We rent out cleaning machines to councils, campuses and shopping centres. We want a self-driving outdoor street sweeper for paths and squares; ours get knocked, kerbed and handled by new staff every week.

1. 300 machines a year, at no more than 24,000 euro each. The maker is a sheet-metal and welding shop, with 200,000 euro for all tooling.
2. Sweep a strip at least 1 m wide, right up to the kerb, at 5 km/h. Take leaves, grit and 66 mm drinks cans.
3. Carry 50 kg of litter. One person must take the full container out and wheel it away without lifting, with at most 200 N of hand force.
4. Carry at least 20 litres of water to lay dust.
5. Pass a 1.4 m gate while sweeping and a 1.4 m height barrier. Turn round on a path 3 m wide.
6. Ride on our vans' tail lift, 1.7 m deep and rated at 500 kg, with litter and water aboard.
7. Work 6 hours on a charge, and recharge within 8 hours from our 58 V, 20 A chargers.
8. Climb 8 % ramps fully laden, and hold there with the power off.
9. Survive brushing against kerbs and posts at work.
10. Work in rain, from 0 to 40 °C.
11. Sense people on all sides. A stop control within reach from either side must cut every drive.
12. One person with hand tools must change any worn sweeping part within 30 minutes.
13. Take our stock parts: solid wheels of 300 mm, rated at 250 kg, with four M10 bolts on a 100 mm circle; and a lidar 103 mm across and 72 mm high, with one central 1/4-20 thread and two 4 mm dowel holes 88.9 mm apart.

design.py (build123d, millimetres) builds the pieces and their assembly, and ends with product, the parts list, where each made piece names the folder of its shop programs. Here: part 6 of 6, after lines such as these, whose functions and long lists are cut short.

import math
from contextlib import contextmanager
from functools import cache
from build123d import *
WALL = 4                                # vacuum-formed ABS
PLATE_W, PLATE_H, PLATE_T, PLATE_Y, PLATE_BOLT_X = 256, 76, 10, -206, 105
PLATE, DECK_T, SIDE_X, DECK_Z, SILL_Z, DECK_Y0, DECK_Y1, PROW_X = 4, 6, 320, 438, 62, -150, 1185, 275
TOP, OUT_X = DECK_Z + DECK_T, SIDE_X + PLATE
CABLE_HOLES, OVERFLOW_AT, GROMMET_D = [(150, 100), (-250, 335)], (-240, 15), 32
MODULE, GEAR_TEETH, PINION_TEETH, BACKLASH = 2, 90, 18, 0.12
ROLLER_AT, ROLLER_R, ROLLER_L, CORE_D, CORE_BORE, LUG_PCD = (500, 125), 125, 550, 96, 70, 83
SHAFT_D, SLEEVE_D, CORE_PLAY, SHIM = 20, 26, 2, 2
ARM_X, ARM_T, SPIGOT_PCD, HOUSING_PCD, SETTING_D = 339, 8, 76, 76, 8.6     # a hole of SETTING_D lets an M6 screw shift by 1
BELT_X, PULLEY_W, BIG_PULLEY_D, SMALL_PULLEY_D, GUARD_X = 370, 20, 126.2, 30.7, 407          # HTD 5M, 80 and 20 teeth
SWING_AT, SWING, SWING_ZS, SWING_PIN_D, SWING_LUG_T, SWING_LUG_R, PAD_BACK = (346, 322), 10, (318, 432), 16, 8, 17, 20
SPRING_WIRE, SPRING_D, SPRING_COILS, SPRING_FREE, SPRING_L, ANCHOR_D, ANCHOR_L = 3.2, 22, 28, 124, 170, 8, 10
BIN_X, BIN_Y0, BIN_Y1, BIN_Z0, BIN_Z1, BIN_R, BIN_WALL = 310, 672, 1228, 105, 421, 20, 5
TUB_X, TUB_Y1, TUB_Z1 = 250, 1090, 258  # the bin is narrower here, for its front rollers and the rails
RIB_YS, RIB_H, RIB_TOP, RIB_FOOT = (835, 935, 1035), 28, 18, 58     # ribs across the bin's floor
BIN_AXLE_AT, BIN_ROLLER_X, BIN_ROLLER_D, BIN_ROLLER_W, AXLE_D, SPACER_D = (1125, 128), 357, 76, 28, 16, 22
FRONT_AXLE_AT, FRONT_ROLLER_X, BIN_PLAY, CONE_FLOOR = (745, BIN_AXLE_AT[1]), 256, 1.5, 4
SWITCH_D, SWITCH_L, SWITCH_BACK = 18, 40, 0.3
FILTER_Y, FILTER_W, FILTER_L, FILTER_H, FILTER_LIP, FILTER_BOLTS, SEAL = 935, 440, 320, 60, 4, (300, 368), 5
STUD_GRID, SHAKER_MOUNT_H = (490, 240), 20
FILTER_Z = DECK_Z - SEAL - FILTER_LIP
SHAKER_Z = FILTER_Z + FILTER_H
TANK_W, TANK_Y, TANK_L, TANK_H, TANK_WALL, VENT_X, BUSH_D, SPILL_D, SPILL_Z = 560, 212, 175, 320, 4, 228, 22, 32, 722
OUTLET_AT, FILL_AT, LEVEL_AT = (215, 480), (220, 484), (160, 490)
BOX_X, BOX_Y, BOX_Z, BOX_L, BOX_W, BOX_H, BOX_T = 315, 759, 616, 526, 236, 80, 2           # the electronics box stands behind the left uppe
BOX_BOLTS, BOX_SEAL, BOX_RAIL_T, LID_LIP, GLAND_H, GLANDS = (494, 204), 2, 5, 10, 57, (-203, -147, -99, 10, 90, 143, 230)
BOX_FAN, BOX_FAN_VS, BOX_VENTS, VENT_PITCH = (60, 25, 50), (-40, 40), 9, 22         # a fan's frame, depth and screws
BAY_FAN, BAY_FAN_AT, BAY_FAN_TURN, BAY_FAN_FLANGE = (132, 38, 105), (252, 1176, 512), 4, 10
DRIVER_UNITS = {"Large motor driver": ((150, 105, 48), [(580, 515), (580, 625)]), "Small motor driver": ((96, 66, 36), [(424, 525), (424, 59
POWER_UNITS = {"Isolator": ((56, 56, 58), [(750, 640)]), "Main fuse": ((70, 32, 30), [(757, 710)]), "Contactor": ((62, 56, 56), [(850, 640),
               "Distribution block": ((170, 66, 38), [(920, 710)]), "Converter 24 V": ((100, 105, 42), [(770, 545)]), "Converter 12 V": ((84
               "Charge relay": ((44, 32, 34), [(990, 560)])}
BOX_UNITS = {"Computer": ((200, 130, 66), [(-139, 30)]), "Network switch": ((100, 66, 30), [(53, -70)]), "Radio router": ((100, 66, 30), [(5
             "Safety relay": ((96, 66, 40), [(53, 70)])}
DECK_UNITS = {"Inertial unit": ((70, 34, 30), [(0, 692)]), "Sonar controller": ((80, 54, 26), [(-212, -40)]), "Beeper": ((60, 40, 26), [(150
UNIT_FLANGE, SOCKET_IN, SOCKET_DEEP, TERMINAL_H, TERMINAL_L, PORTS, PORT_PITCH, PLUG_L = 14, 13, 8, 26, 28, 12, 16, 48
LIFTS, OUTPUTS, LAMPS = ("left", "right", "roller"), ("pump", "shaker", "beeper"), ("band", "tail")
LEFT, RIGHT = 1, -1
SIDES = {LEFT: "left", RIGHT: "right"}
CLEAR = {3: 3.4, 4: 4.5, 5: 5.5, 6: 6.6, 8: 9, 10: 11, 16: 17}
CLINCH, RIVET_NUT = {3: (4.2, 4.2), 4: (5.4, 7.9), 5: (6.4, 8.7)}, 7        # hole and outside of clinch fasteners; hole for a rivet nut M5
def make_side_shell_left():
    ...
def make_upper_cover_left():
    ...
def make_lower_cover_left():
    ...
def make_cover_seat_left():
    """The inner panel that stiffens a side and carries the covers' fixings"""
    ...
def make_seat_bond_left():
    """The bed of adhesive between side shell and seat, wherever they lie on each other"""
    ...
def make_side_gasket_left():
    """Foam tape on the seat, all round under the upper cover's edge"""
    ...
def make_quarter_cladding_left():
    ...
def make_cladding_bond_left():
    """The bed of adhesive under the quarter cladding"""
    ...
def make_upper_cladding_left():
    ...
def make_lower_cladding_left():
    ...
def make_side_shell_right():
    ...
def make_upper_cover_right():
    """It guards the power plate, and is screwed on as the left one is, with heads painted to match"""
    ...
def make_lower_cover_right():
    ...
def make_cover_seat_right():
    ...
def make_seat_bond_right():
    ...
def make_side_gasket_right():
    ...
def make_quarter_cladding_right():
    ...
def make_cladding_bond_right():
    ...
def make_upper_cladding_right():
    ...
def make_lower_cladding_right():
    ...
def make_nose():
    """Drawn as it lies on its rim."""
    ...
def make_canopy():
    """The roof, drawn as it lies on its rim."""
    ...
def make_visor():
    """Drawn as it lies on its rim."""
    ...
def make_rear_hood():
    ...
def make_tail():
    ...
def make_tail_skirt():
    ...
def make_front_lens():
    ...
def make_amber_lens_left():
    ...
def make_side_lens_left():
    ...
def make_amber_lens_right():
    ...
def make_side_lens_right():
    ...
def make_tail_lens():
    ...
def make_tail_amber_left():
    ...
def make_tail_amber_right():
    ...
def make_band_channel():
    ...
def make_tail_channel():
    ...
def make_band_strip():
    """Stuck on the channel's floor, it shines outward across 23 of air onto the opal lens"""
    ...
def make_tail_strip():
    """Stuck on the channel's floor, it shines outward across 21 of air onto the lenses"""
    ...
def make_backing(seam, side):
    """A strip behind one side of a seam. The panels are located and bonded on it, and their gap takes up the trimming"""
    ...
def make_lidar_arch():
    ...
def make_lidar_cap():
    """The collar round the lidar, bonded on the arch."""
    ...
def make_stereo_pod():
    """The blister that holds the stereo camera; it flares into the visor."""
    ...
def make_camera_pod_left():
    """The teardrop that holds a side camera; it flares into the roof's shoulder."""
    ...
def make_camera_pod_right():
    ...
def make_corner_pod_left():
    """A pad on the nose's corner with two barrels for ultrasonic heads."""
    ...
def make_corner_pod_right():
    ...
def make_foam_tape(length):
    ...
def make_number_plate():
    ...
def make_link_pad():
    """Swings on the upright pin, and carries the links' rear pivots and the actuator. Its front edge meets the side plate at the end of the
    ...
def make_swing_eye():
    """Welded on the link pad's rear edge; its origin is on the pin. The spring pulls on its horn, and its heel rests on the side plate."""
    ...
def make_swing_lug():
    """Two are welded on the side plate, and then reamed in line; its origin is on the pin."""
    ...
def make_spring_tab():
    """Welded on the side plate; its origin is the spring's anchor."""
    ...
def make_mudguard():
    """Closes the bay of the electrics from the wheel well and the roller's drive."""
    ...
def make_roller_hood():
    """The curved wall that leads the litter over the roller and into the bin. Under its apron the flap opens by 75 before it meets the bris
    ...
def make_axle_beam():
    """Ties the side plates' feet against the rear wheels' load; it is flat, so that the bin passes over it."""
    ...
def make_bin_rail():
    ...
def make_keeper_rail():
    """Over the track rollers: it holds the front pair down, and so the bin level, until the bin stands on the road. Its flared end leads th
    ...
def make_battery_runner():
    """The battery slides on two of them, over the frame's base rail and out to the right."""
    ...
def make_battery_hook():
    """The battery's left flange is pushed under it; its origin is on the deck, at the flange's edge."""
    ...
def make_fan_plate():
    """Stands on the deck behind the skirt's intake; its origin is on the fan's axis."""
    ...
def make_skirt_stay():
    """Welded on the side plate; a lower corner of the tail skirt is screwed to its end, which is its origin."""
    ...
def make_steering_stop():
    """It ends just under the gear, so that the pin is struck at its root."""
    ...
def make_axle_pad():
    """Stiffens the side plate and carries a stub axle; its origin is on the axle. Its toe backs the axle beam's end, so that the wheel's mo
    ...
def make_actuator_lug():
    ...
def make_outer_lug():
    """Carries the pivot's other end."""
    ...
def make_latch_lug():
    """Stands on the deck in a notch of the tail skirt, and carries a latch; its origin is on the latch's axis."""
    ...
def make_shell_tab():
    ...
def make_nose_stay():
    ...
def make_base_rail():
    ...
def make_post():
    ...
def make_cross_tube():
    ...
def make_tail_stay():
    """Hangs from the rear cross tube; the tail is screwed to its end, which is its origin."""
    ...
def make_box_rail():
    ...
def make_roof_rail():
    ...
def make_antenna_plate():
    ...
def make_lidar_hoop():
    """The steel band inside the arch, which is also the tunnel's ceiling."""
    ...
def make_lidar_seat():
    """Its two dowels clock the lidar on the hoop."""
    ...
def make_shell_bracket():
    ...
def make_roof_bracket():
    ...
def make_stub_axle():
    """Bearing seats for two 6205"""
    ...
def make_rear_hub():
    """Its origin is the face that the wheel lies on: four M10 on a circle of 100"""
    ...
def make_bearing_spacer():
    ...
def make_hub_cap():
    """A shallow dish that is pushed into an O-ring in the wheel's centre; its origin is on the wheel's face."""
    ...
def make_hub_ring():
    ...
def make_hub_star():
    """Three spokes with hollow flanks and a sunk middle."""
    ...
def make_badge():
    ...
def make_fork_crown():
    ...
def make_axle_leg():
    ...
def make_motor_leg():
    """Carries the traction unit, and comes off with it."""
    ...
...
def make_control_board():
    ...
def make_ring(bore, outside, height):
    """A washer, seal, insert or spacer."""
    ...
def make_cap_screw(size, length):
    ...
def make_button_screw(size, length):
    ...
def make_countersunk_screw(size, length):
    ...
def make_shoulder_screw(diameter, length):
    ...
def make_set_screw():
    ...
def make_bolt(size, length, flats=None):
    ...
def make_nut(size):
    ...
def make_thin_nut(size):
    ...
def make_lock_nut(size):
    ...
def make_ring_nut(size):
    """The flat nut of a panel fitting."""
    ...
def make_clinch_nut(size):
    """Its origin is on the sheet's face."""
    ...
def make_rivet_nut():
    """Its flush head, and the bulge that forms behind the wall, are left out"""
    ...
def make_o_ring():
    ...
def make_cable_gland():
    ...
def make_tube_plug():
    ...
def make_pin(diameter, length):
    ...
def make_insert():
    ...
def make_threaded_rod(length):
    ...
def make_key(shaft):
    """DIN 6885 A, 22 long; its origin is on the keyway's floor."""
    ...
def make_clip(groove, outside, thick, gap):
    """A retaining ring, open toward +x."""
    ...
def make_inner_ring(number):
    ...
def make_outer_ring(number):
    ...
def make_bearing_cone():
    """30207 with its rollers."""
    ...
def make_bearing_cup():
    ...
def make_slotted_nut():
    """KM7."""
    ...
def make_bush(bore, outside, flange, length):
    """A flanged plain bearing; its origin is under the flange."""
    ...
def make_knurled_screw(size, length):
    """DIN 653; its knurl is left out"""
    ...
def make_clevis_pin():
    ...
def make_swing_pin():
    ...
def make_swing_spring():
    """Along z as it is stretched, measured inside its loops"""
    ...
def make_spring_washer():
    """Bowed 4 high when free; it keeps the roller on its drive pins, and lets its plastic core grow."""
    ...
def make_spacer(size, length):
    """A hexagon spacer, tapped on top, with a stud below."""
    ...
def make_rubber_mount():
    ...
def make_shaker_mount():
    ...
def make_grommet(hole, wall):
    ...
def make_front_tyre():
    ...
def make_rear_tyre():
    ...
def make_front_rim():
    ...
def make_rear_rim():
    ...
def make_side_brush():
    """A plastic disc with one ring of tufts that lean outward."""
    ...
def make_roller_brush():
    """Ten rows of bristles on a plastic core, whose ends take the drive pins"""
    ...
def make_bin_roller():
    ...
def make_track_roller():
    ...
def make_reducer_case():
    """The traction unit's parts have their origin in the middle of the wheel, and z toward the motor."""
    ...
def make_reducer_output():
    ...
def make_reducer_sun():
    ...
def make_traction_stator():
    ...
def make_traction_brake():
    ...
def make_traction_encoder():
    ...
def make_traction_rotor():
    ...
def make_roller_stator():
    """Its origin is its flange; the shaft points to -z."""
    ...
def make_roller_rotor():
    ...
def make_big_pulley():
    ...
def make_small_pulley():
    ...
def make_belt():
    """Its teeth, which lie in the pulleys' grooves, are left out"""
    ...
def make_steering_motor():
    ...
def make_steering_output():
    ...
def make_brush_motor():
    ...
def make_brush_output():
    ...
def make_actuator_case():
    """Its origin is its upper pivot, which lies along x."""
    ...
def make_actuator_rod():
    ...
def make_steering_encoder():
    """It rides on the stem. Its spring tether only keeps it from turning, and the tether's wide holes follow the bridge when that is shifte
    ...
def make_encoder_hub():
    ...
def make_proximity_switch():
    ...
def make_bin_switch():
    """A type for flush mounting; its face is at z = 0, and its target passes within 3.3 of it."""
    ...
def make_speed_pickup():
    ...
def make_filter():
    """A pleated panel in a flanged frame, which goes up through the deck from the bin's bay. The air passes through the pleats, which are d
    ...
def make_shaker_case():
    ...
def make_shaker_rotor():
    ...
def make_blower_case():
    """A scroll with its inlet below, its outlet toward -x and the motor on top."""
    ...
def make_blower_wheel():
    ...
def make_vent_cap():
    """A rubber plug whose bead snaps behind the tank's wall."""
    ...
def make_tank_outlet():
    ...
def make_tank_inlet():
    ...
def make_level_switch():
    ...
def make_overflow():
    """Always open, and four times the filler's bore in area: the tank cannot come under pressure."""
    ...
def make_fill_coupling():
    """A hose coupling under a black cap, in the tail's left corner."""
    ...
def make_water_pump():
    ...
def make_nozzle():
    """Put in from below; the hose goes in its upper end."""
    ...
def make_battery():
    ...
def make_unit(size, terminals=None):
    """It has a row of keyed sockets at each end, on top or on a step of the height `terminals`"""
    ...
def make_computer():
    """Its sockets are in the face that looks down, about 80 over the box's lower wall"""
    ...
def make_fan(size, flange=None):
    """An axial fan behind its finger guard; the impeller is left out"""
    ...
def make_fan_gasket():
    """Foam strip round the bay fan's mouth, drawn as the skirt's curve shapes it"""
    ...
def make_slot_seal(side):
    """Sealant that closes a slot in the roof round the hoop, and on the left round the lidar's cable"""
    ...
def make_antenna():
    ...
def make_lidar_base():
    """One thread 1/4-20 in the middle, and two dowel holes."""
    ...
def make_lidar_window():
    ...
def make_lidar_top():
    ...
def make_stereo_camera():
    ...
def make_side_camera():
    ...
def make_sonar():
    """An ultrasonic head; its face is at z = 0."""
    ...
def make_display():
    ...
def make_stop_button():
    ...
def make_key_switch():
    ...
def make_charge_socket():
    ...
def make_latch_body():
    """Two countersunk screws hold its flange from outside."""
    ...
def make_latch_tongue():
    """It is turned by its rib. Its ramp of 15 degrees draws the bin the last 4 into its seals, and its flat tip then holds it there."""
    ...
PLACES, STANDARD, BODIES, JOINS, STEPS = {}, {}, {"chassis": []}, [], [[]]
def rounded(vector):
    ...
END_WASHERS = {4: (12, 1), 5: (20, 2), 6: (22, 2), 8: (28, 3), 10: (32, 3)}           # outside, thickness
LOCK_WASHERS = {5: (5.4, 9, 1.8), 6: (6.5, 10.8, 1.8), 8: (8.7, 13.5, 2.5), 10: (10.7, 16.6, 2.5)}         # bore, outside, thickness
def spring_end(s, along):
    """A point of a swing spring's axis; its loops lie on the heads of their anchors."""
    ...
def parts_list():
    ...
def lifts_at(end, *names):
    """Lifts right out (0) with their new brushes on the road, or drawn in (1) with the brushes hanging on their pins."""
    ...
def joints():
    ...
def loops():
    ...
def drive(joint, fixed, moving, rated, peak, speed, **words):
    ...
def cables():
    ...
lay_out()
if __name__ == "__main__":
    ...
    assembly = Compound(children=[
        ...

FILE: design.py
        *[place * make_axle_pad() for place in PLACES["Axle pad"]],  # Axle pad
        *[place * make_bin_rail() for place in PLACES["Bin rail"]],  # Bin rail
        *[place * make_shell_tab() for place in PLACES["Shell tab"]],  # Shell tab
        *[place * make_nose_stay() for place in PLACES["Nose stay"]],  # Nose stay
        *[place * make_latch_lug() for place in PLACES["Latch lug"]],  # Latch lug
        *[place * make_steering_stop() for place in PLACES["Steering stop"]],  # Steering stop
        *[place * make_axle_beam() for place in PLACES["Axle beam"]],  # Axle beam
        *[place * make_roller_hood() for place in PLACES["Roller hood"]],  # Roller hood
        *[place * make_actuator_lug() for place in PLACES["Actuator lug"]],  # Actuator lug
        *[place * make_outer_lug() for place in PLACES["Outer lug"]],  # Outer lug
        *[place * make_clinch_nut(5) for place in PLACES["Clinch nut M5"]],  # Clinch nut M5
        *[place * make_grommet(GROMMET_D, DECK_T) for place in PLACES["Deck grommet"]],  # Deck grommet
        *[place * make_stub_axle() for place in PLACES["Stub axle"]],  # Stub axle
        *[place * make_cap_screw(8, 20) for place in PLACES["Cap screw M8x20"]],  # Cap screw M8x20
        *[place * make_speed_pickup() for place in PLACES["Speed pickup"]],  # Speed pickup
        *[place * make_cap_screw(5, 12) for place in PLACES["Cap screw M5x12"]],  # Cap screw M5x12
        *[place * make_rear_hub() for place in PLACES["Rear hub"]],  # Rear hub
        *[place * make_inner_ring(6205) for place in PLACES["Bearing 6205 inner ring"]],  # Bearing 6205 inner ring
        *[place * make_outer_ring(6205) for place in PLACES["Bearing 6205 outer ring"]],  # Bearing 6205 outer ring
        *[place * make_bearing_spacer() for place in PLACES["Bearing spacer"]],  # Bearing spacer
        *[place * make_ring(CLEAR[10], *END_WASHERS[10]) for place in PLACES["End washer M10"]],  # End washer M10
        *[place * make_ring(*LOCK_WASHERS[10]) for place in PLACES["Lock washer M10"]],  # Lock washer M10
        *[place * make_bolt(10, 20) for place in PLACES["Bolt M10x20"]],  # Bolt M10x20
        *[place * make_rear_tyre() for place in PLACES["Rear tyre"]],  # Rear tyre
        *[place * make_rear_rim() for place in PLACES["Rear rim"]],  # Rear rim
        *[place * make_bolt(10, 16) for place in PLACES["Bolt M10x16"]],  # Bolt M10x16
        *[place * make_o_ring() for place in PLACES["O-ring"]],  # O-ring
        *[place * make_hub_cap() for place in PLACES["Hub cap"]],  # Hub cap
        *[place * make_hub_ring() for place in PLACES["Hub ring"]],  # Hub ring
        *[place * make_hub_star() for place in PLACES["Hub star"]],  # Hub star
        *[place * make_steering_head() for place in PLACES["Steering head"]],  # Steering head
        *[place * make_bearing_cup() for place in PLACES["Steering bearing cup"]],  # Steering bearing cup
        *[place * make_bearing_cone() for place in PLACES["Steering bearing cone"]],  # Steering bearing cone
        *[place * make_ring(45, 72, 8) for place in PLACES["Steering seal"]],  # Steering seal
        *[place * make_cap_screw(8, 16) for place in PLACES["Cap screw M8x16"]],  # Cap screw M8x16
        *[place * make_fork_crown() for place in PLACES["Fork crown"]],  # Fork crown
        *[place * make_axle_leg() for place in PLACES["Axle leg"]],  # Axle leg
        *[place * make_steering_stem() for place in PLACES["Steering stem"]],  # Steering stem
        *[place * make_front_axle() for place in PLACES["Front axle"]],  # Front axle
        *[place * make_ring(17, 30, 3) for place in PLACES["Washer M16"]],  # Washer M16
        *[place * make_nut(16) for place in PLACES["Nut M16"]],  # Nut M16
        *[place * make_reducer_case() for place in PLACES["Reducer case"]],  # Reducer case
        *[place * make_reducer_output() for place in PLACES["Reducer output"]],  # Reducer output
        *[place * make_reducer_sun() for place in PLACES["Reducer sun"]],  # Reducer sun
        *[place * make_motor_leg() for place in PLACES["Motor leg"]],  # Motor leg
        *[place * make_traction_stator() for place in PLACES["Traction stator"]],  # Traction stator
        *[place * make_traction_brake() for place in PLACES["Traction brake"]],  # Traction brake
        *[place * make_traction_encoder() for place in PLACES["Traction encoder"]],  # Traction encoder
        *[place * make_traction_rotor() for place in PLACES["Traction rotor"]],  # Traction rotor
        *[place * make_cable_gland() for place in PLACES["Cable gland"]],  # Cable gland
        *[place * make_cap_screw(8, 25) for place in PLACES["Cap screw M8x25"]],  # Cap screw M8x25
        *[place * make_front_tyre() for place in PLACES["Front tyre"]],  # Front tyre
        *[place * make_front_rim() for place in PLACES["Front rim"]],  # Front rim
        *[place * make_front_hub() for place in PLACES["Front hub"]],  # Front hub
        *[place * make_bolt(10, 25) for place in PLACES["Bolt M10x25"]],  # Bolt M10x25
        *[place * make_cap_screw(6, 16) for place in PLACES["Cap screw M6x16"]],  # Cap screw M6x16
        *[place * make_slotted_nut() for place in PLACES["Stem locknut"]],  # Stem locknut
        *[place * make_key(30) for place in PLACES["Key 8x7x22"]],  # Key 8x7x22
        *[place * make_steering_gear() for place in PLACES["Steering gear"]],  # Steering gear
        *[place * make_clip(28.6, 36, 1.5, 4) for place in PLACES["Stem circlip"]],  # Stem circlip
        *[place * make_pin(10, 45) for place in PLACES["Stop pin"]],  # Stop pin
        *[place * make_steering_bridge() for place in PLACES["Steering bridge"]],  # Steering bridge
        *[place * make_steering_motor() for place in PLACES["Steering motor"]],  # Steering motor
        *[place * make_steering_output() for place in PLACES["Steering motor shaft"]],  # Steering motor shaft
        *[place * make_cap_screw(6, 12) for place in PLACES["Cap screw M6x12"]],  # Cap screw M6x12
        *[place * make_steering_pinion() for place in PLACES["Steering pinion"]],  # Steering pinion
        *[place * make_ring(CLEAR[5], *END_WASHERS[5]) for place in PLACES["End washer M5"]],  # End washer M5
        *[place * make_ring(*LOCK_WASHERS[5]) for place in PLACES["Lock washer M5"]],  # Lock washer M5
        *[place * make_proximity_switch() for place in PLACES["Limit switch"]],  # Limit switch
        *[place * make_thin_nut(8) for place in PLACES["Thin nut M8"]],  # Thin nut M8
        *[place * make_ring(6.4, 12, 1.6) for place in PLACES["Washer M6"]],  # Washer M6
        *[place * make_steering_encoder() for place in PLACES["Steering encoder"]],  # Steering encoder
        *[place * make_encoder_hub() for place in PLACES["Steering encoder hub"]],  # Steering encoder hub
        *[place * make_set_screw() for place in PLACES["Set screw"]],  # Set screw
        *[place * make_cap_screw(4, 6) for place in PLACES["Cap screw M4x6"]],  # Cap screw M4x6
        *[place * make_front_flap() for place in PLACES["Front flap"]],  # Front flap
        *[place * make_flap_strip() for place in PLACES["Flap strip"]],  # Flap strip
        *[place * make_button_screw(5, 12) for place in PLACES["Button screw M5x12"]],  # Button screw M5x12
        *[place * make_cross_flap() for place in PLACES["Cross flap"]],  # Cross flap
        *[place * make_roller_stator() for place in PLACES["Roller motor"]],  # Roller motor
        *[place * make_roller_rotor() for place in PLACES["Roller rotor"]],  # Roller rotor
        *[place * make_cradle_bar() for place in PLACES["Cradle bar"]],  # Cradle bar
        *[place * make_actuator_case() for place in PLACES["Actuator"]],  # Actuator
        *[place * make_actuator_rod() for place in PLACES["Actuator rod"]],  # Actuator rod
        *[place * make_shoulder_screw(10, 50) for place in PLACES["Shoulder screw 10x50"]],  # Shoulder screw 10x50
        *[place * make_lock_nut(8) for place in PLACES["Lock nut M8"]],  # Lock nut M8
        *[place * make_clevis_pin() for place in PLACES["Clevis pin"]],  # Clevis pin
        *[place * make_clip(6, 12, 0.7, 5.2) for place in PLACES["Pin clip"]],  # Pin clip
        *[place * make_roller_brush() for place in PLACES["Roller brush"]],  # Roller brush
        *[place * make_key(20) for place in PLACES["Key 6x6x22"]],  # Key 6x6x22
        *[place * make_roller_hub() for place in PLACES["Roller hub"]],  # Roller hub
        *[place * make_pin(8, 20) for place in PLACES["Drive pin"]],  # Drive pin
        *[place * make_drive_shaft() for place in PLACES["Drive shaft"]],  # Drive shaft
        *[place * make_roller_door() for place in PLACES["Roller door"]],  # Roller door
        *[place * make_button_screw(5, 10) for place in PLACES["Button screw M5x10"]],  # Button screw M5x10
        *[place * make_side_skirt() for place in PLACES["Side skirt"]],  # Side skirt
        *[place * make_skirt_strip() for place in PLACES["Skirt strip"]],  # Skirt strip
        *[place * make_pivot_spigot() for place in PLACES["Pivot spigot"]],  # Pivot spigot
        *[place * make_countersunk_screw(6, 30) for place in PLACES["Countersunk screw M6x30"]],  # Countersunk screw M6x30
        *[place * make_lock_nut(6) for place in PLACES["Lock nut M6"]],  # Lock nut M6
        *[place * make_bush(36, 40, 48, ARM_T) for place in PLACES["Arm bush"]],  # Arm bush
        *[place * make_roller_arm() for place in PLACES["Roller arm"]],  # Roller arm
        *[place * make_inner_ring(6204) for place in PLACES["Bearing 6204 inner ring"]],  # Bearing 6204 inner ring
        *[place * make_outer_ring(6204) for place in PLACES["Bearing 6204 outer ring"]],  # Bearing 6204 outer ring
        *[place * make_bearing_housing() for place in PLACES["Bearing housing"]],  # Bearing housing
        *[place * make_ring(CLEAR[8], *END_WASHERS[8]) for place in PLACES["End washer M8"]],  # End washer M8
        *[place * make_ring(*LOCK_WASHERS[8]) for place in PLACES["Lock washer M8"]],  # Lock washer M8
        *[place * make_big_pulley() for place in PLACES["Roller pulley"]],  # Roller pulley
        *[place * make_small_pulley() for place in PLACES["Motor pulley"]],  # Motor pulley
        *[place * make_belt() for place in PLACES["Belt"]],  # Belt
        *[place * make_spacer(6, GUARD_X - SEAT_X) for place in PLACES["Guard spacer"]],  # Guard spacer
        *[place * make_belt_guard() for place in PLACES["Belt guard"]],  # Belt guard
        *[place * make_button_screw(6, 8) for place in PLACES["Button screw M6x8"]],  # Button screw M6x8
        *[place * make_brush_link() for place in PLACES["Brush link"]],  # Brush link
        *[place * make_bush(16.03, 18, 24, 11) for place in PLACES["Link bush"]],  # Link bush
        *[place * make_shoulder_screw(16, 40) for place in PLACES["Shoulder screw 16x40"]],  # Shoulder screw 16x40
        *[place * make_brush_carrier_left() for place in PLACES["Brush carrier left"]],  # Brush carrier left
        *[place * make_brush_motor() for place in PLACES["Brush motor"]],  # Brush motor
        *[place * make_brush_output() for place in PLACES["Brush motor shaft"]],  # Brush motor shaft
        *[place * make_lock_nut(5) for place in PLACES["Lock nut M5"]],  # Lock nut M5
        *[place * make_brush_hub() for place in PLACES["Brush hub"]],  # Brush hub
        *[place * make_shoulder_screw(10, 40) for place in PLACES["Shoulder screw 10x40"]],  # Shoulder screw 10x40
        *[place * make_brush_carrier_right() for place in PLACES["Brush carrier right"]],  # Brush carrier right
        *[place * make_inlet_gasket() for place in PLACES["Inlet gasket"]],  # Inlet gasket
        *[place * make_bin_gasket() for place in PLACES["Bin gasket"]],  # Bin gasket
        *[place * make_filter_gasket() for place in PLACES["Filter gasket"]],  # Filter gasket
        *[place * make_cover_gasket() for place in PLACES["Cover gasket"]],  # Cover gasket
        *[place * make_spacer(6, SHAKER_Z - SHAKER_MOUNT_H - TOP) for place in PLACES["Filter post"]],  # Filter post
        *[place * make_ring(CLEAR[6], 11, SEAL) for place in PLACES["Cover spacer"]],  # Cover spacer
        *[place * make_filter() for place in PLACES["Filter"]],  # Filter
        *[place * make_shaker_frame() for place in PLACES["Shaker frame"]],  # Shaker frame
        *[place * make_shaker_case() for place in PLACES["Shaker motor"]],  # Shaker motor
        *[place * make_shaker_rotor() for place in PLACES["Shaker weights"]],  # Shaker weights
        *[place * make_ring(*LOCK_WASHERS[6]) for place in PLACES["Lock washer M6"]],  # Lock washer M6
        *[place * make_filter_cover() for place in PLACES["Filter cover"]],  # Filter cover
        *[place * make_grommet(16, WALL) for place in PLACES["Cover grommet"]],  # Cover grommet
        *[place * make_blower_case() for place in PLACES["Blower"]],  # Blower
        *[place * make_blower_wheel() for place in PLACES["Blower wheel"]],  # Blower wheel
        *[place * make_unit(DECK_UNITS["Inertial unit"][0]) for place in PLACES["Inertial unit"]],  # Inertial unit
        *[place * make_unit(DECK_UNITS["Sonar controller"][0]) for place in PLACES["Sonar controller"]],  # Sonar controller
        *[place * make_cap_screw(4, 8) for place in PLACES["Cap screw M4x8"]],  # Cap screw M4x8
        *[place * make_battery() for place in PLACES["Battery"]],  # Battery
        *[place * make_cap_screw(6, 10) for place in PLACES["Cap screw M6x10"]],  # Cap screw M6x10
        *[place * make_nozzle() for place in PLACES["Nozzle"]],  # Nozzle
        *[place * make_thin_nut(10) for place in PLACES["Thin nut M10"]],  # Thin nut M10
        *[place * make_water_pump() for place in PLACES["Water pump"]],  # Water pump
        *[place * make_cap_screw(4, 10) for place in PLACES["Cap screw M4x10"]],  # Cap screw M4x10
        *[place * make_water_tank() for place in PLACES["Water tank"]],  # Water tank
        *[place * make_grommet(BUSH_D, TANK_WALL) for place in PLACES["Tank bush"]],  # Tank bush
        *[place * make_tank_outlet() for place in PLACES["Tank outlet"]],  # Tank outlet
        *[place * make_fill_coupling() for place in PLACES["Fill coupling"]],  # Fill coupling

        *[place * make_vent_cap() for place in PLACES["Vent cap"]],  # Vent cap
        *[place * make_threaded_rod(340) for place in PLACES["Tank rod"]],  # Tank rod
        *[place * make_tank_clamp() for place in PLACES["Tank clamp"]],  # Tank clamp
        *[place * make_base_rail() for place in PLACES["Base rail"]],  # Base rail
        *[place * make_post() for place in PLACES["Post"]],  # Post
        *[place * make_cross_tube() for place in PLACES["Cross tube"]],  # Cross tube
        *[place * make_roof_rail() for place in PLACES["Roof rail"]],  # Roof rail
        *[place * make_antenna_plate() for place in PLACES["Antenna plate"]],  # Antenna plate
        *[place * make_rivet_nut() for place in PLACES["Rivet nut"]],  # Rivet nut
        *[place * make_antenna() for place in PLACES["Antenna"]],  # Antenna
        *[place * make_nut(10) for place in PLACES["Nut M10"]],  # Nut M10
        *[place * make_electronics_tray() for place in PLACES["Electronics tray"]],  # Electronics tray
        *[place * make_clinch_nut(4) for place in PLACES["Clinch nut M4"]],  # Clinch nut M4
        *[place * make_ring(3, CLINCH[3][0], 10) for place in PLACES["Board standoff"]],  # Board standoff
        *[place * make_rubber_mount() for place in PLACES["Rubber mount"]],  # Rubber mount
        *[place * make_grommet(25.3, BOX_T) for place in PLACES["Box grommet"]],  # Box grommet
        *[place * make_computer() for place in PLACES["Computer"]],  # Computer
        *[place * make_unit(BOX_UNITS["Network switch"][0]) for place in PLACES["Network switch"]],  # Network switch
        *[place * make_unit(BOX_UNITS["Radio router"][0]) for place in PLACES["Radio router"]],  # Radio router
        *[place * make_unit(BOX_UNITS["Safety relay"][0]) for place in PLACES["Safety relay"]],  # Safety relay
        *[place * make_control_board() for place in PLACES["Control board"]],  # Control board
        *[place * make_cap_screw(3, 8) for place in PLACES["Cap screw M3x8"]],  # Cap screw M3x8
        *[place * make_electronics_lid() for place in PLACES["Electronics lid"]],  # Electronics lid
        *[place * make_power_plate() for place in PLACES["Power plate"]],  # Power plate
        *[place * make_unit(DRIVER_UNITS["Large motor driver"][0], TERMINAL_H) for place in PLACES["Large motor driver"]],  # Large motor driver
        *[place * make_unit(DRIVER_UNITS["Small motor driver"][0]) for place in PLACES["Small motor driver"]],  # Small motor driver
        *[place * make_unit(POWER_UNITS["Isolator"][0]) for place in PLACES["Isolator"]],  # Isolator
        *[place * make_unit(POWER_UNITS["Main fuse"][0]) for place in PLACES["Main fuse"]],  # Main fuse
        *[place * make_unit(POWER_UNITS["Contactor"][0]) for place in PLACES["Contactor"]],  # Contactor
        *[place * make_unit(POWER_UNITS["Distribution block"][0]) for place in PLACES["Distribution block"]],  # Distribution block
        *[place * make_unit(POWER_UNITS["Converter 24 V"][0]) for place in PLACES["Converter 24 V"]],  # Converter 24 V
        *[place * make_unit(POWER_UNITS["Converter 12 V"][0]) for place in PLACES["Converter 12 V"]],  # Converter 12 V
        *[place * make_button_screw(5, 16) for place in PLACES["Button screw M5x16"]],  # Button screw M5x16
        *[place * make_canopy() for place in PLACES["Canopy"]],  # Canopy
        *[place * make_front_lens() for place in PLACES["Front lens"]],  # Front lens
        *[place * make_amber_lens_left() for place in PLACES["Amber lens left"]],  # Amber lens left
        *[place * make_side_lens_left() for place in PLACES["Side lens left"]],  # Side lens left
        *[place * make_camera_pod_left() for place in PLACES["Camera pod left"]],  # Camera pod left
        *[place * make_side_camera() for place in PLACES["Side camera"]],  # Side camera
        *[place * make_amber_lens_right() for place in PLACES["Amber lens right"]],  # Amber lens right
        *[place * make_side_lens_right() for place in PLACES["Side lens right"]],  # Side lens right
        *[place * make_camera_pod_right() for place in PLACES["Camera pod right"]],  # Camera pod right
        *[place * make_band_strip() for place in PLACES["Band strip"]],  # Band strip
        *[place * make_stereo_pod() for place in PLACES["Stereo pod"]],  # Stereo pod
        *[place * make_stereo_camera() for place in PLACES["Stereo camera"]],  # Stereo camera
        *[place * make_badge() for place in PLACES["Badge"]],  # Badge
        *[place * make_stop_button() for place in PLACES["Stop button"]],  # Stop button
        *[place * make_ring_nut(22) for place in PLACES["Ring nut M22"]],  # Ring nut M22
        *[place * make_shell_bracket() for place in PLACES["Shell bracket"]],  # Shell bracket
        *[place * make_roof_bracket() for place in PLACES["Roof bracket"]],  # Roof bracket
        *[place * make_lidar_hoop() for place in PLACES["Lidar hoop"]],  # Lidar hoop
        *[place * make_lidar_seat() for place in PLACES["Lidar seat"]],  # Lidar seat
        *[place * make_lidar_base() for place in PLACES["Lidar base"]],  # Lidar base
        *[place * make_lidar_window() for place in PLACES["Lidar window"]],  # Lidar window
        *[place * make_lidar_top() for place in PLACES["Lidar top"]],  # Lidar top
        *[place * make_bolt(6.35, 31.75, 11.1) for place in PLACES["Lidar bolt"]],  # Lidar bolt
        *[place * make_slot_seal(LEFT) for place in PLACES["Slot seal left"]],  # Slot seal left
        *[place * make_slot_seal(RIGHT) for place in PLACES["Slot seal right"]],  # Slot seal right
        *[place * make_lidar_arch() for place in PLACES["Lidar arch"]],  # Lidar arch
        *[place * make_lidar_cap() for place in PLACES["Lidar cap"]],  # Lidar cap
        *[place * make_nose() for place in PLACES["Nose"]],  # Nose
        *[place * make_foam_tape(2 * PLATE_BOLT_X - 10) for place in PLACES["Tape strip"]],  # Tape strip
        *[place * make_number_plate() for place in PLACES["Number plate"]],  # Number plate
        *[place * make_sonar() for place in PLACES["Ultrasonic head"]],  # Ultrasonic head
        *[place * make_corner_pod_left() for place in PLACES["Corner pod left"]],  # Corner pod left
        *[place * make_corner_pod_right() for place in PLACES["Corner pod right"]],  # Corner pod right
        *[place * make_button_screw(5, 8) for place in PLACES["Button screw M5x8"]],  # Button screw M5x8
        *[place * make_rear_hood() for place in PLACES["Rear hood"]],  # Rear hood
        *[place * make_tail() for place in PLACES["Tail"]],  # Tail
        *[place * make_tail_skirt() for place in PLACES["Tail skirt"]],  # Tail skirt
        *[place * make_tail_lens() for place in PLACES["Tail lens"]],  # Tail lens
        *[place * make_tail_amber_left() for place in PLACES["Tail amber left"]],  # Tail amber left
        *[place * make_tail_amber_right() for place in PLACES["Tail amber right"]],  # Tail amber right
        *[place * make_tail_strip() for place in PLACES["Tail strip"]],  # Tail strip
        *[place * make_display() for place in PLACES["Display"]],  # Display
        *[place * make_key_switch() for place in PLACES["Key switch"]],  # Key switch
        *[place * make_charge_socket() for place in PLACES["Charge socket"]],  # Charge socket
        *[place * make_bin() for place in PLACES["Bin"]],  # Bin
        *[place * make_bin_axle() for place in PLACES["Bin axle"]],  # Bin axle
        *[place * make_roller_spacer() for place in PLACES["Roller spacer"]],  # Roller spacer
        *[place * make_bin_roller() for place in PLACES["Bin roller"]],  # Bin roller
        *[place * make_ring(CLEAR[6], *END_WASHERS[6]) for place in PLACES["End washer M6"]],  # End washer M6
        *[place * make_bin_handle() for place in PLACES["Bin handle"]],  # Bin handle
        *[place * make_tube_plug() for place in PLACES["Tube plug"]],  # Tube plug
        *[place * make_button_screw(6, 40) for place in PLACES["Button screw M6x40"]],  # Button screw M6x40
        *[place * make_handle_strip() for place in PLACES["Handle strip"]],  # Handle strip
        *[place * make_latch_body() for place in PLACES["Latch"]],  # Latch
        *[place * make_latch_tongue() for place in PLACES["Latch tongue"]],  # Latch tongue
        *[place * make_side_shell_left() for place in PLACES["Side shell left"]],  # Side shell left
        *[place * make_cover_seat_left() for place in PLACES["Cover seat left"]],  # Cover seat left
        *[place * make_quarter_cladding_left() for place in PLACES["Quarter cladding left"]],  # Quarter cladding left
        *[place * make_insert() for place in PLACES["Insert M5"]],  # Insert M5
        *[place * make_side_brush() for place in PLACES["Side brush"]],  # Side brush
        *[place * make_cap_screw(6, 20) for place in PLACES["Cap screw M6x20"]],  # Cap screw M6x20
        *[place * make_upper_cover_left() for place in PLACES["Upper cover left"]],  # Upper cover left
        *[place * make_upper_cladding_left() for place in PLACES["Upper cladding left"]],  # Upper cladding left
        *[place * make_lower_cover_left() for place in PLACES["Lower cover left"]],  # Lower cover left
        *[place * make_lower_cladding_left() for place in PLACES["Lower cladding left"]],  # Lower cladding left
        *[place * make_side_shell_right() for place in PLACES["Side shell right"]],  # Side shell right
        *[place * make_cover_seat_right() for place in PLACES["Cover seat right"]],  # Cover seat right
        *[place * make_quarter_cladding_right() for place in PLACES["Quarter cladding right"]],  # Quarter cladding right
        *[place * make_upper_cover_right() for place in PLACES["Upper cover right"]],  # Upper cover right
        *[place * make_upper_cladding_right() for place in PLACES["Upper cladding right"]],  # Upper cladding right
        *[place * make_lower_cover_right() for place in PLACES["Lower cover right"]],  # Lower cover right
        *[place * make_lower_cladding_right() for place in PLACES["Lower cladding right"]],  # Lower cladding right
        *[place * make_link_pad() for place in PLACES["Link pad"]],  # Link pad
        *[place * make_mudguard() for place in PLACES["Mudguard"]],  # Mudguard
        *[place * make_bin_switch() for place in PLACES["Bin switch"]],  # Bin switch
        *[place * make_ring(CLEAR[4], *END_WASHERS[4]) for place in PLACES["End washer M4"]],  # End washer M4
        *[place * make_float_lug() for place in PLACES["Float lug"]],  # Float lug
        *[place * make_cap_screw(5, 35) for place in PLACES["Cap screw M5x35"]],  # Cap screw M5x35
        *[place * make_pin(8, 60) for place in PLACES["Cross pin"]],  # Cross pin
        *[place * make_hub_sleeve() for place in PLACES["Hub sleeve"]],  # Hub sleeve
        *[place * make_knurled_screw(5, 10) for place in PLACES["Knurled screw M5"]],  # Knurled screw M5
        *[place * make_ring(36, 45, SHIM) for place in PLACES["Arm shim"]],  # Arm shim
        *[place * make_brush_cheek() for place in PLACES["Brush cheek"]],  # Brush cheek
        *[place * make_ring(5.3, 10, 1) for place in PLACES["Washer M5"]],  # Washer M5
        *[place * make_cap_screw(5, 16) for place in PLACES["Cap screw M5x16"]],  # Cap screw M5x16
        *[place * make_shaker_mount() for place in PLACES["Shaker mount"]],  # Shaker mount
        *[place * make_exhaust_duct() for place in PLACES["Exhaust duct"]],  # Exhaust duct
        *[place * make_duct_gasket() for place in PLACES["Duct gasket"]],  # Duct gasket
        *[place * make_knurled_screw(6, 16) for place in PLACES["Knurled screw M6"]],  # Knurled screw M6
        *[place * make_unit(DECK_UNITS["Beeper"][0]) for place in PLACES["Beeper"]],  # Beeper
        *[place * make_tank_inlet() for place in PLACES["Tank inlet"]],  # Tank inlet
        *[place * make_level_switch() for place in PLACES["Level switch"]],  # Level switch
        *[place * make_grommet(SPILL_D, TANK_WALL) for place in PLACES["Overflow bush"]],  # Overflow bush
        *[place * make_overflow() for place in PLACES["Overflow"]],  # Overflow
        *[place * make_box_rail() for place in PLACES["Box rail"]],  # Box rail
        *[place * make_spacer(5, BOX_H + BOX_SEAL - BOX_T) for place in PLACES["Lid post"]],  # Lid post
        *[place * make_lid_gasket() for place in PLACES["Lid gasket"]],  # Lid gasket
        *[place * make_backing("Visor", LEFT) for place in PLACES["Visor backing left"]],  # Visor backing left
        *[place * make_backing("Visor", RIGHT) for place in PLACES["Visor backing right"]],  # Visor backing right
        *[place * make_backing("Canopy", LEFT) for place in PLACES["Canopy backing left"]],  # Canopy backing left
        *[place * make_backing("Canopy", RIGHT) for place in PLACES["Canopy backing right"]],  # Canopy backing right
        *[place * make_backing("Flank", LEFT) for place in PLACES["Flank backing left"]],  # Flank backing left
        *[place * make_backing("Flank", RIGHT) for place in PLACES["Flank backing right"]],  # Flank backing right
        *[place * make_backing("Nose", LEFT) for place in PLACES["Nose backing left"]],  # Nose backing left
        *[place * make_backing("Nose", RIGHT) for place in PLACES["Nose backing right"]],  # Nose backing right
        *[place * make_backing("Tail", LEFT) for place in PLACES["Tail backing left"]],  # Tail backing left
        *[place * make_backing("Tail", RIGHT) for place in PLACES["Tail backing right"]],  # Tail backing right
        *[place * make_cladding_bond_left() for place in PLACES["Cladding bond left"]],  # Cladding bond left
        *[place * make_cladding_bond_right() for place in PLACES["Cladding bond right"]],  # Cladding bond right
        *[place * make_spring_washer() for place in PLACES["Spring washer"]],  # Spring washer
        *[place * make_guide_cone() for place in PLACES["Guide cone"]],  # Guide cone
        *[place * make_visor() for place in PLACES["Visor"]],  # Visor
        *[place * make_pin(4, 28) for place in PLACES["Lidar dowel"]],  # Lidar dowel
        *[place * make_button_screw(5, 25) for place in PLACES["Plate screw"]],  # Plate screw
        *[place * make_guide_axle() for place in PLACES["Guide axle"]],  # Guide axle
        *[place * make_guide_spacer() for place in PLACES["Guide spacer"]],  # Guide spacer
        *[place * make_seat_bond_left() for place in PLACES["Seat bond left"]],  # Seat bond left
        *[place * make_side_gasket_left() for place in PLACES["Side gasket left"]],  # Side gasket left
        *[place * make_seat_bond_right() for place in PLACES["Seat bond right"]],  # Seat bond right
        *[place * make_side_gasket_right() for place in PLACES["Side gasket right"]],  # Side gasket right
        *[place * make_countersunk_screw(5, 10) for place in PLACES["Cover screw"]],  # Cover screw
        *[place * make_countersunk_screw(5, 10) for place in PLACES["Cladding screw"]],  # Cladding screw
        *[place * make_keeper_rail() for place in PLACES["Keeper rail"]],  # Keeper rail
        *[place * make_swing_lug() for place in PLACES["Swing lug"]],  # Swing lug
        *[place * make_swing_eye() for place in PLACES["Swing eye"]],  # Swing eye
        *[place * make_spring_tab() for place in PLACES["Spring tab"]],  # Spring tab
        *[place * make_swing_pin() for place in PLACES["Swing pin"]],  # Swing pin
        *[place * make_clip(15.2, 20, 1, 3) for place in PLACES["Swing circlip"]],  # Swing circlip
        *[place * make_swing_spring() for place in PLACES["Swing spring"]],  # Swing spring
        *[place * make_shoulder_screw(ANCHOR_D, ANCHOR_L) for place in PLACES["Shoulder screw 8x10"]],  # Shoulder screw 8x10
        *[place * make_pivot_boss() for place in PLACES["Pivot boss"]],  # Pivot boss
        *[place * make_cradle_lug() for place in PLACES["Cradle lug"]],  # Cradle lug
        *[place * make_skirt_stay() for place in PLACES["Skirt stay"]],  # Skirt stay
        *[place * make_tail_stay() for place in PLACES["Tail stay"]],  # Tail stay
        *[place * make_button_screw(5, 16) for place in PLACES["Skirt screw"]],  # Skirt screw
        *[place * make_fan_plate() for place in PLACES["Fan plate"]],  # Fan plate
        *[place * make_fan(BAY_FAN, BAY_FAN_FLANGE) for place in PLACES["Bay fan"]],  # Bay fan
        *[place * make_fan_gasket() for place in PLACES["Fan gasket"]],  # Fan gasket
        *[place * make_fan(BOX_FAN) for place in PLACES["Box fan"]],  # Box fan
        *[place * make_cap_screw(4, 16) for place in PLACES["Cap screw M4x16"]],  # Cap screw M4x16
        *[place * make_cap_screw(4, 30) for place in PLACES["Cap screw M4x30"]],  # Cap screw M4x30
        *[place * make_battery_runner() for place in PLACES["Battery runner"]],  # Battery runner
        *[place * make_battery_hook() for place in PLACES["Battery hook"]],  # Battery hook
        *[place * make_driver_plate() for place in PLACES["Driver plate"]],  # Driver plate
        *[place * make_unit(POWER_UNITS["Charge relay"][0]) for place in PLACES["Charge relay"]],  # Charge relay
        *[place * make_ring_nut(SWITCH_D) for place in PLACES["Ring nut M18"]],  # Ring nut M18
        *[place * make_road_axle() for place in PLACES["Road axle"]],  # Road axle
        *[place * make_ring(AXLE_D + 1, SPACER_D, FRONT_ROLLER_X - TUB_X - 0.5) for place in PLACES["Road spacer"]],  # Road spacer
        *[place * make_track_roller() for place in PLACES["Track roller"]],  # Track roller
        *[place * make_countersunk_screw(5, 10) for place in PLACES["Countersunk screw M5x10"]],  # Countersunk screw M5x10
        *[place * make_band_channel() for place in PLACES["Band channel"]],  # Band channel
        *[place * make_tail_channel() for place in PLACES["Tail channel"]],  # Tail channel
    ])
    turning = {"front wheel": 120, "left brush": 240, "right brush": 240, "roller": -480, "blower": 960, "shaker": 960}           # degrees a second
    product = {
        "name": "Autonomous outdoor street sweeper",
        "yearly": 300,
        "pieces": parts_list(),
        "bodies": BODIES,
        "joins": JOINS,
        "joints": joints(),
        "loops": loops(),
        "stops": [{"joint": f"{side} swing", "at": angle, "between": [copy, f"Side plate-{k}"]}
                  for k, side in enumerate(SIDES.values(), 1) for angle, copy in ((0, f"Swing eye-{2 * k}"), (SWING, f"Link pad-{k}"))],
        "springs": [{"copy": f"Swing spring-{k}", "from": ["chassis", rounded(spring_end(s, SPRING_L))], "to": [f"{side} swing", rounded(spring_end(s, 0))]}
                    for k, (s, side) in enumerate(SIDES.items(), 1)],
        "couples": [{"follows": "steering pinion", "drive": "steering", "ratio": -GEAR_TEETH / PINION_TEETH, "between": ["Steering pinion-1", "Steering gear-1"]},
                    {"follows": "traction rotor", "drive": "front wheel", "ratio": 30, "between": ["Reducer sun-1", "Reducer output-1"], "unit": True},
                    {"follows": "roller rotor", "drive": "roller", "between": ["Motor pulley-1", "Roller pulley-1"], "belt": "Belt-1"}],
        "rolls": {"along": [0, -1, 0], "wheels": [["front wheel", "Front tyre-1"], ["left rear wheel", "Rear tyre-1"], ["right rear wheel", "Rear tyre-2"]], "driven_by": "front wheel"},
        "drives": [drive("steering", "Steering motor-1", "Steering motor shaft-1", 60, 120, 50), drive("front wheel", "Traction stator-1", "Traction rotor-1", 70, 180, 600, brake=True),
                   drive("roller", "Roller motor-1", "Roller rotor-1", 18, 40, 2400), drive("roller lift", "Actuator-1", "Actuator rod-1", 750, 1000, 10),
                   *[drive(f"{side} brush", f"Brush motor-{k}", f"Brush motor shaft-{k}", 7.7, 15, 570) for k, side in enumerate(SIDES.values(), 1)],
                   *[drive(f"{side} lift", f"Actuator-{k}", f"Actuator rod-{k}", 750, 1000, 10) for k, side in enumerate(SIDES.values(), 2)],
                   drive("blower", "Blower-1", "Blower wheel-1", 0.9, 1.5, 18000), drive("shaker", "Shaker motor-1", "Shaker weights-1", 0.09, 0.2, 18000)],
        "tools": [{"on": "Bin-1", "at": [0, RIB_YS[1], BIN_Z0 + RIB_H + BIN_WALL], "payload_kg": 50}],
        "carries": [{"on": ["Bin-1"], "newtons": 500}, {"on": ["Water tank-1"], "newtons": 300}],
        # 48 V, 100 Ah, 100 A and 200 A for 10 s; all peaks together are 122 A. The minus goes straight to the block's bar:
        #   battery > isolator > main fuse > two contactors in series > distribution block.
        # Charging, 20 A in 2.5 mm2: socket > charge relay > the holder's 25 A fuse > isolator > battery. The battery's board closes the relay only while a charger is
        #   on the socket, so its pins are otherwise dead. The socket's pilot contact opens both channels of the safety relay, and the battery reports its charge by CAN.
        #   From the block, each on a fuse: traction driver (20 A, 50 A peak; motor, 24 V brake and encoder in one cable), roller driver (20 A, 38 A peak),
        #   steering driver (9 A peak; also reads the steering encoder), two brush drivers (4 A peak each) and the blower (7 A; own driver, speed wire from the block).
        # 24 V, 15 A: a converter ahead of the contactors, on the holder's 15 A fuse and the block's bar, enabled by the key. It feeds the bay fan (0.3 A), the safety relay (0.5 A)
        #   and the board's logic (2 A): two addressable LED strips, whose white, red and amber zones are lit apart, and the beeper.
        #   The board reads two limit switches, two speed pickups, the tank's level switch and the relay's signal contact.
        # 24 V for drives, 8 A at most: from the board's supply in a two-core loop through a contact of the safety relay, back to a plane of its own.
        #   It alone feeds the bridges of the three lifts (1 A each, 2 A peak), the pump (0.9 A) and the shaker (1.3 A).
        # 12 V, 15 A: a second converter; the cable between the two carries plus, minus and the key's signal. One fused lead goes to the network switch (2 A),
        #   which feeds lidar and router by PoE; one to each box fan (0.2 A);
        #   one to the computer (6 A), which feeds three cameras, display, inertial unit and the sonar controller with its ten heads.
        # Stop button, charge pilot and a bin switch in each of the safety relay's two channels. Its contacts drop both contactors and the 24 V for drives:
        #   all ten drives and the pump lose their power, and the brake falls in.
        "cables": cables(),
        "order": STEPS[0],
        "show": [{"light": True, "seconds": 0.3},
                 {"move": {**lifts_at(1, *LIFTS), "steering": 45}, "seconds": 0.9},
                 {"move": {"steering": -45}, "seconds": 0.9},
                 {"move": {**{joint: 0 for joint in lifts_at(0, *LIFTS)}, "steering": 0}, "seconds": 0.7},
                 {"move": lifts_at(0, *LIFTS), "seconds": 0.4},
                 *[{"move": {**{joint: speed * second for joint, speed in turning.items()}, "left swing": swing}, "seconds": 1, "steady": True}
                   for second, swing in enumerate((0, SWING, 0), 1)]],
        "spec": {"grams": 320000, "volts": 48, "watts": 919, "run_hours": 5.2,
                 "flows": [{"of": "air", "bar": 0.005, "in": [0, ROLLER_AT[0], ROLLER_AT[1] + ROLLER_R + 30], "out": [0, FILTER_Y, FILTER_Z], "bore": 60},
                           {"of": "water", "bar": 0.03, "in": [FILL_AT[0], TANK_Y + TANK_L / 2 + 20, FILL_AT[1]], "out": [OUTLET_AT[0], TANK_Y - TANK_L / 2 - 20, OUTLET_AT[1]], "bore": 5}],
                 "mates": [["Lidar base-1", "1/4-20"], ["Rear hub-1", "PCD 100"]]}}
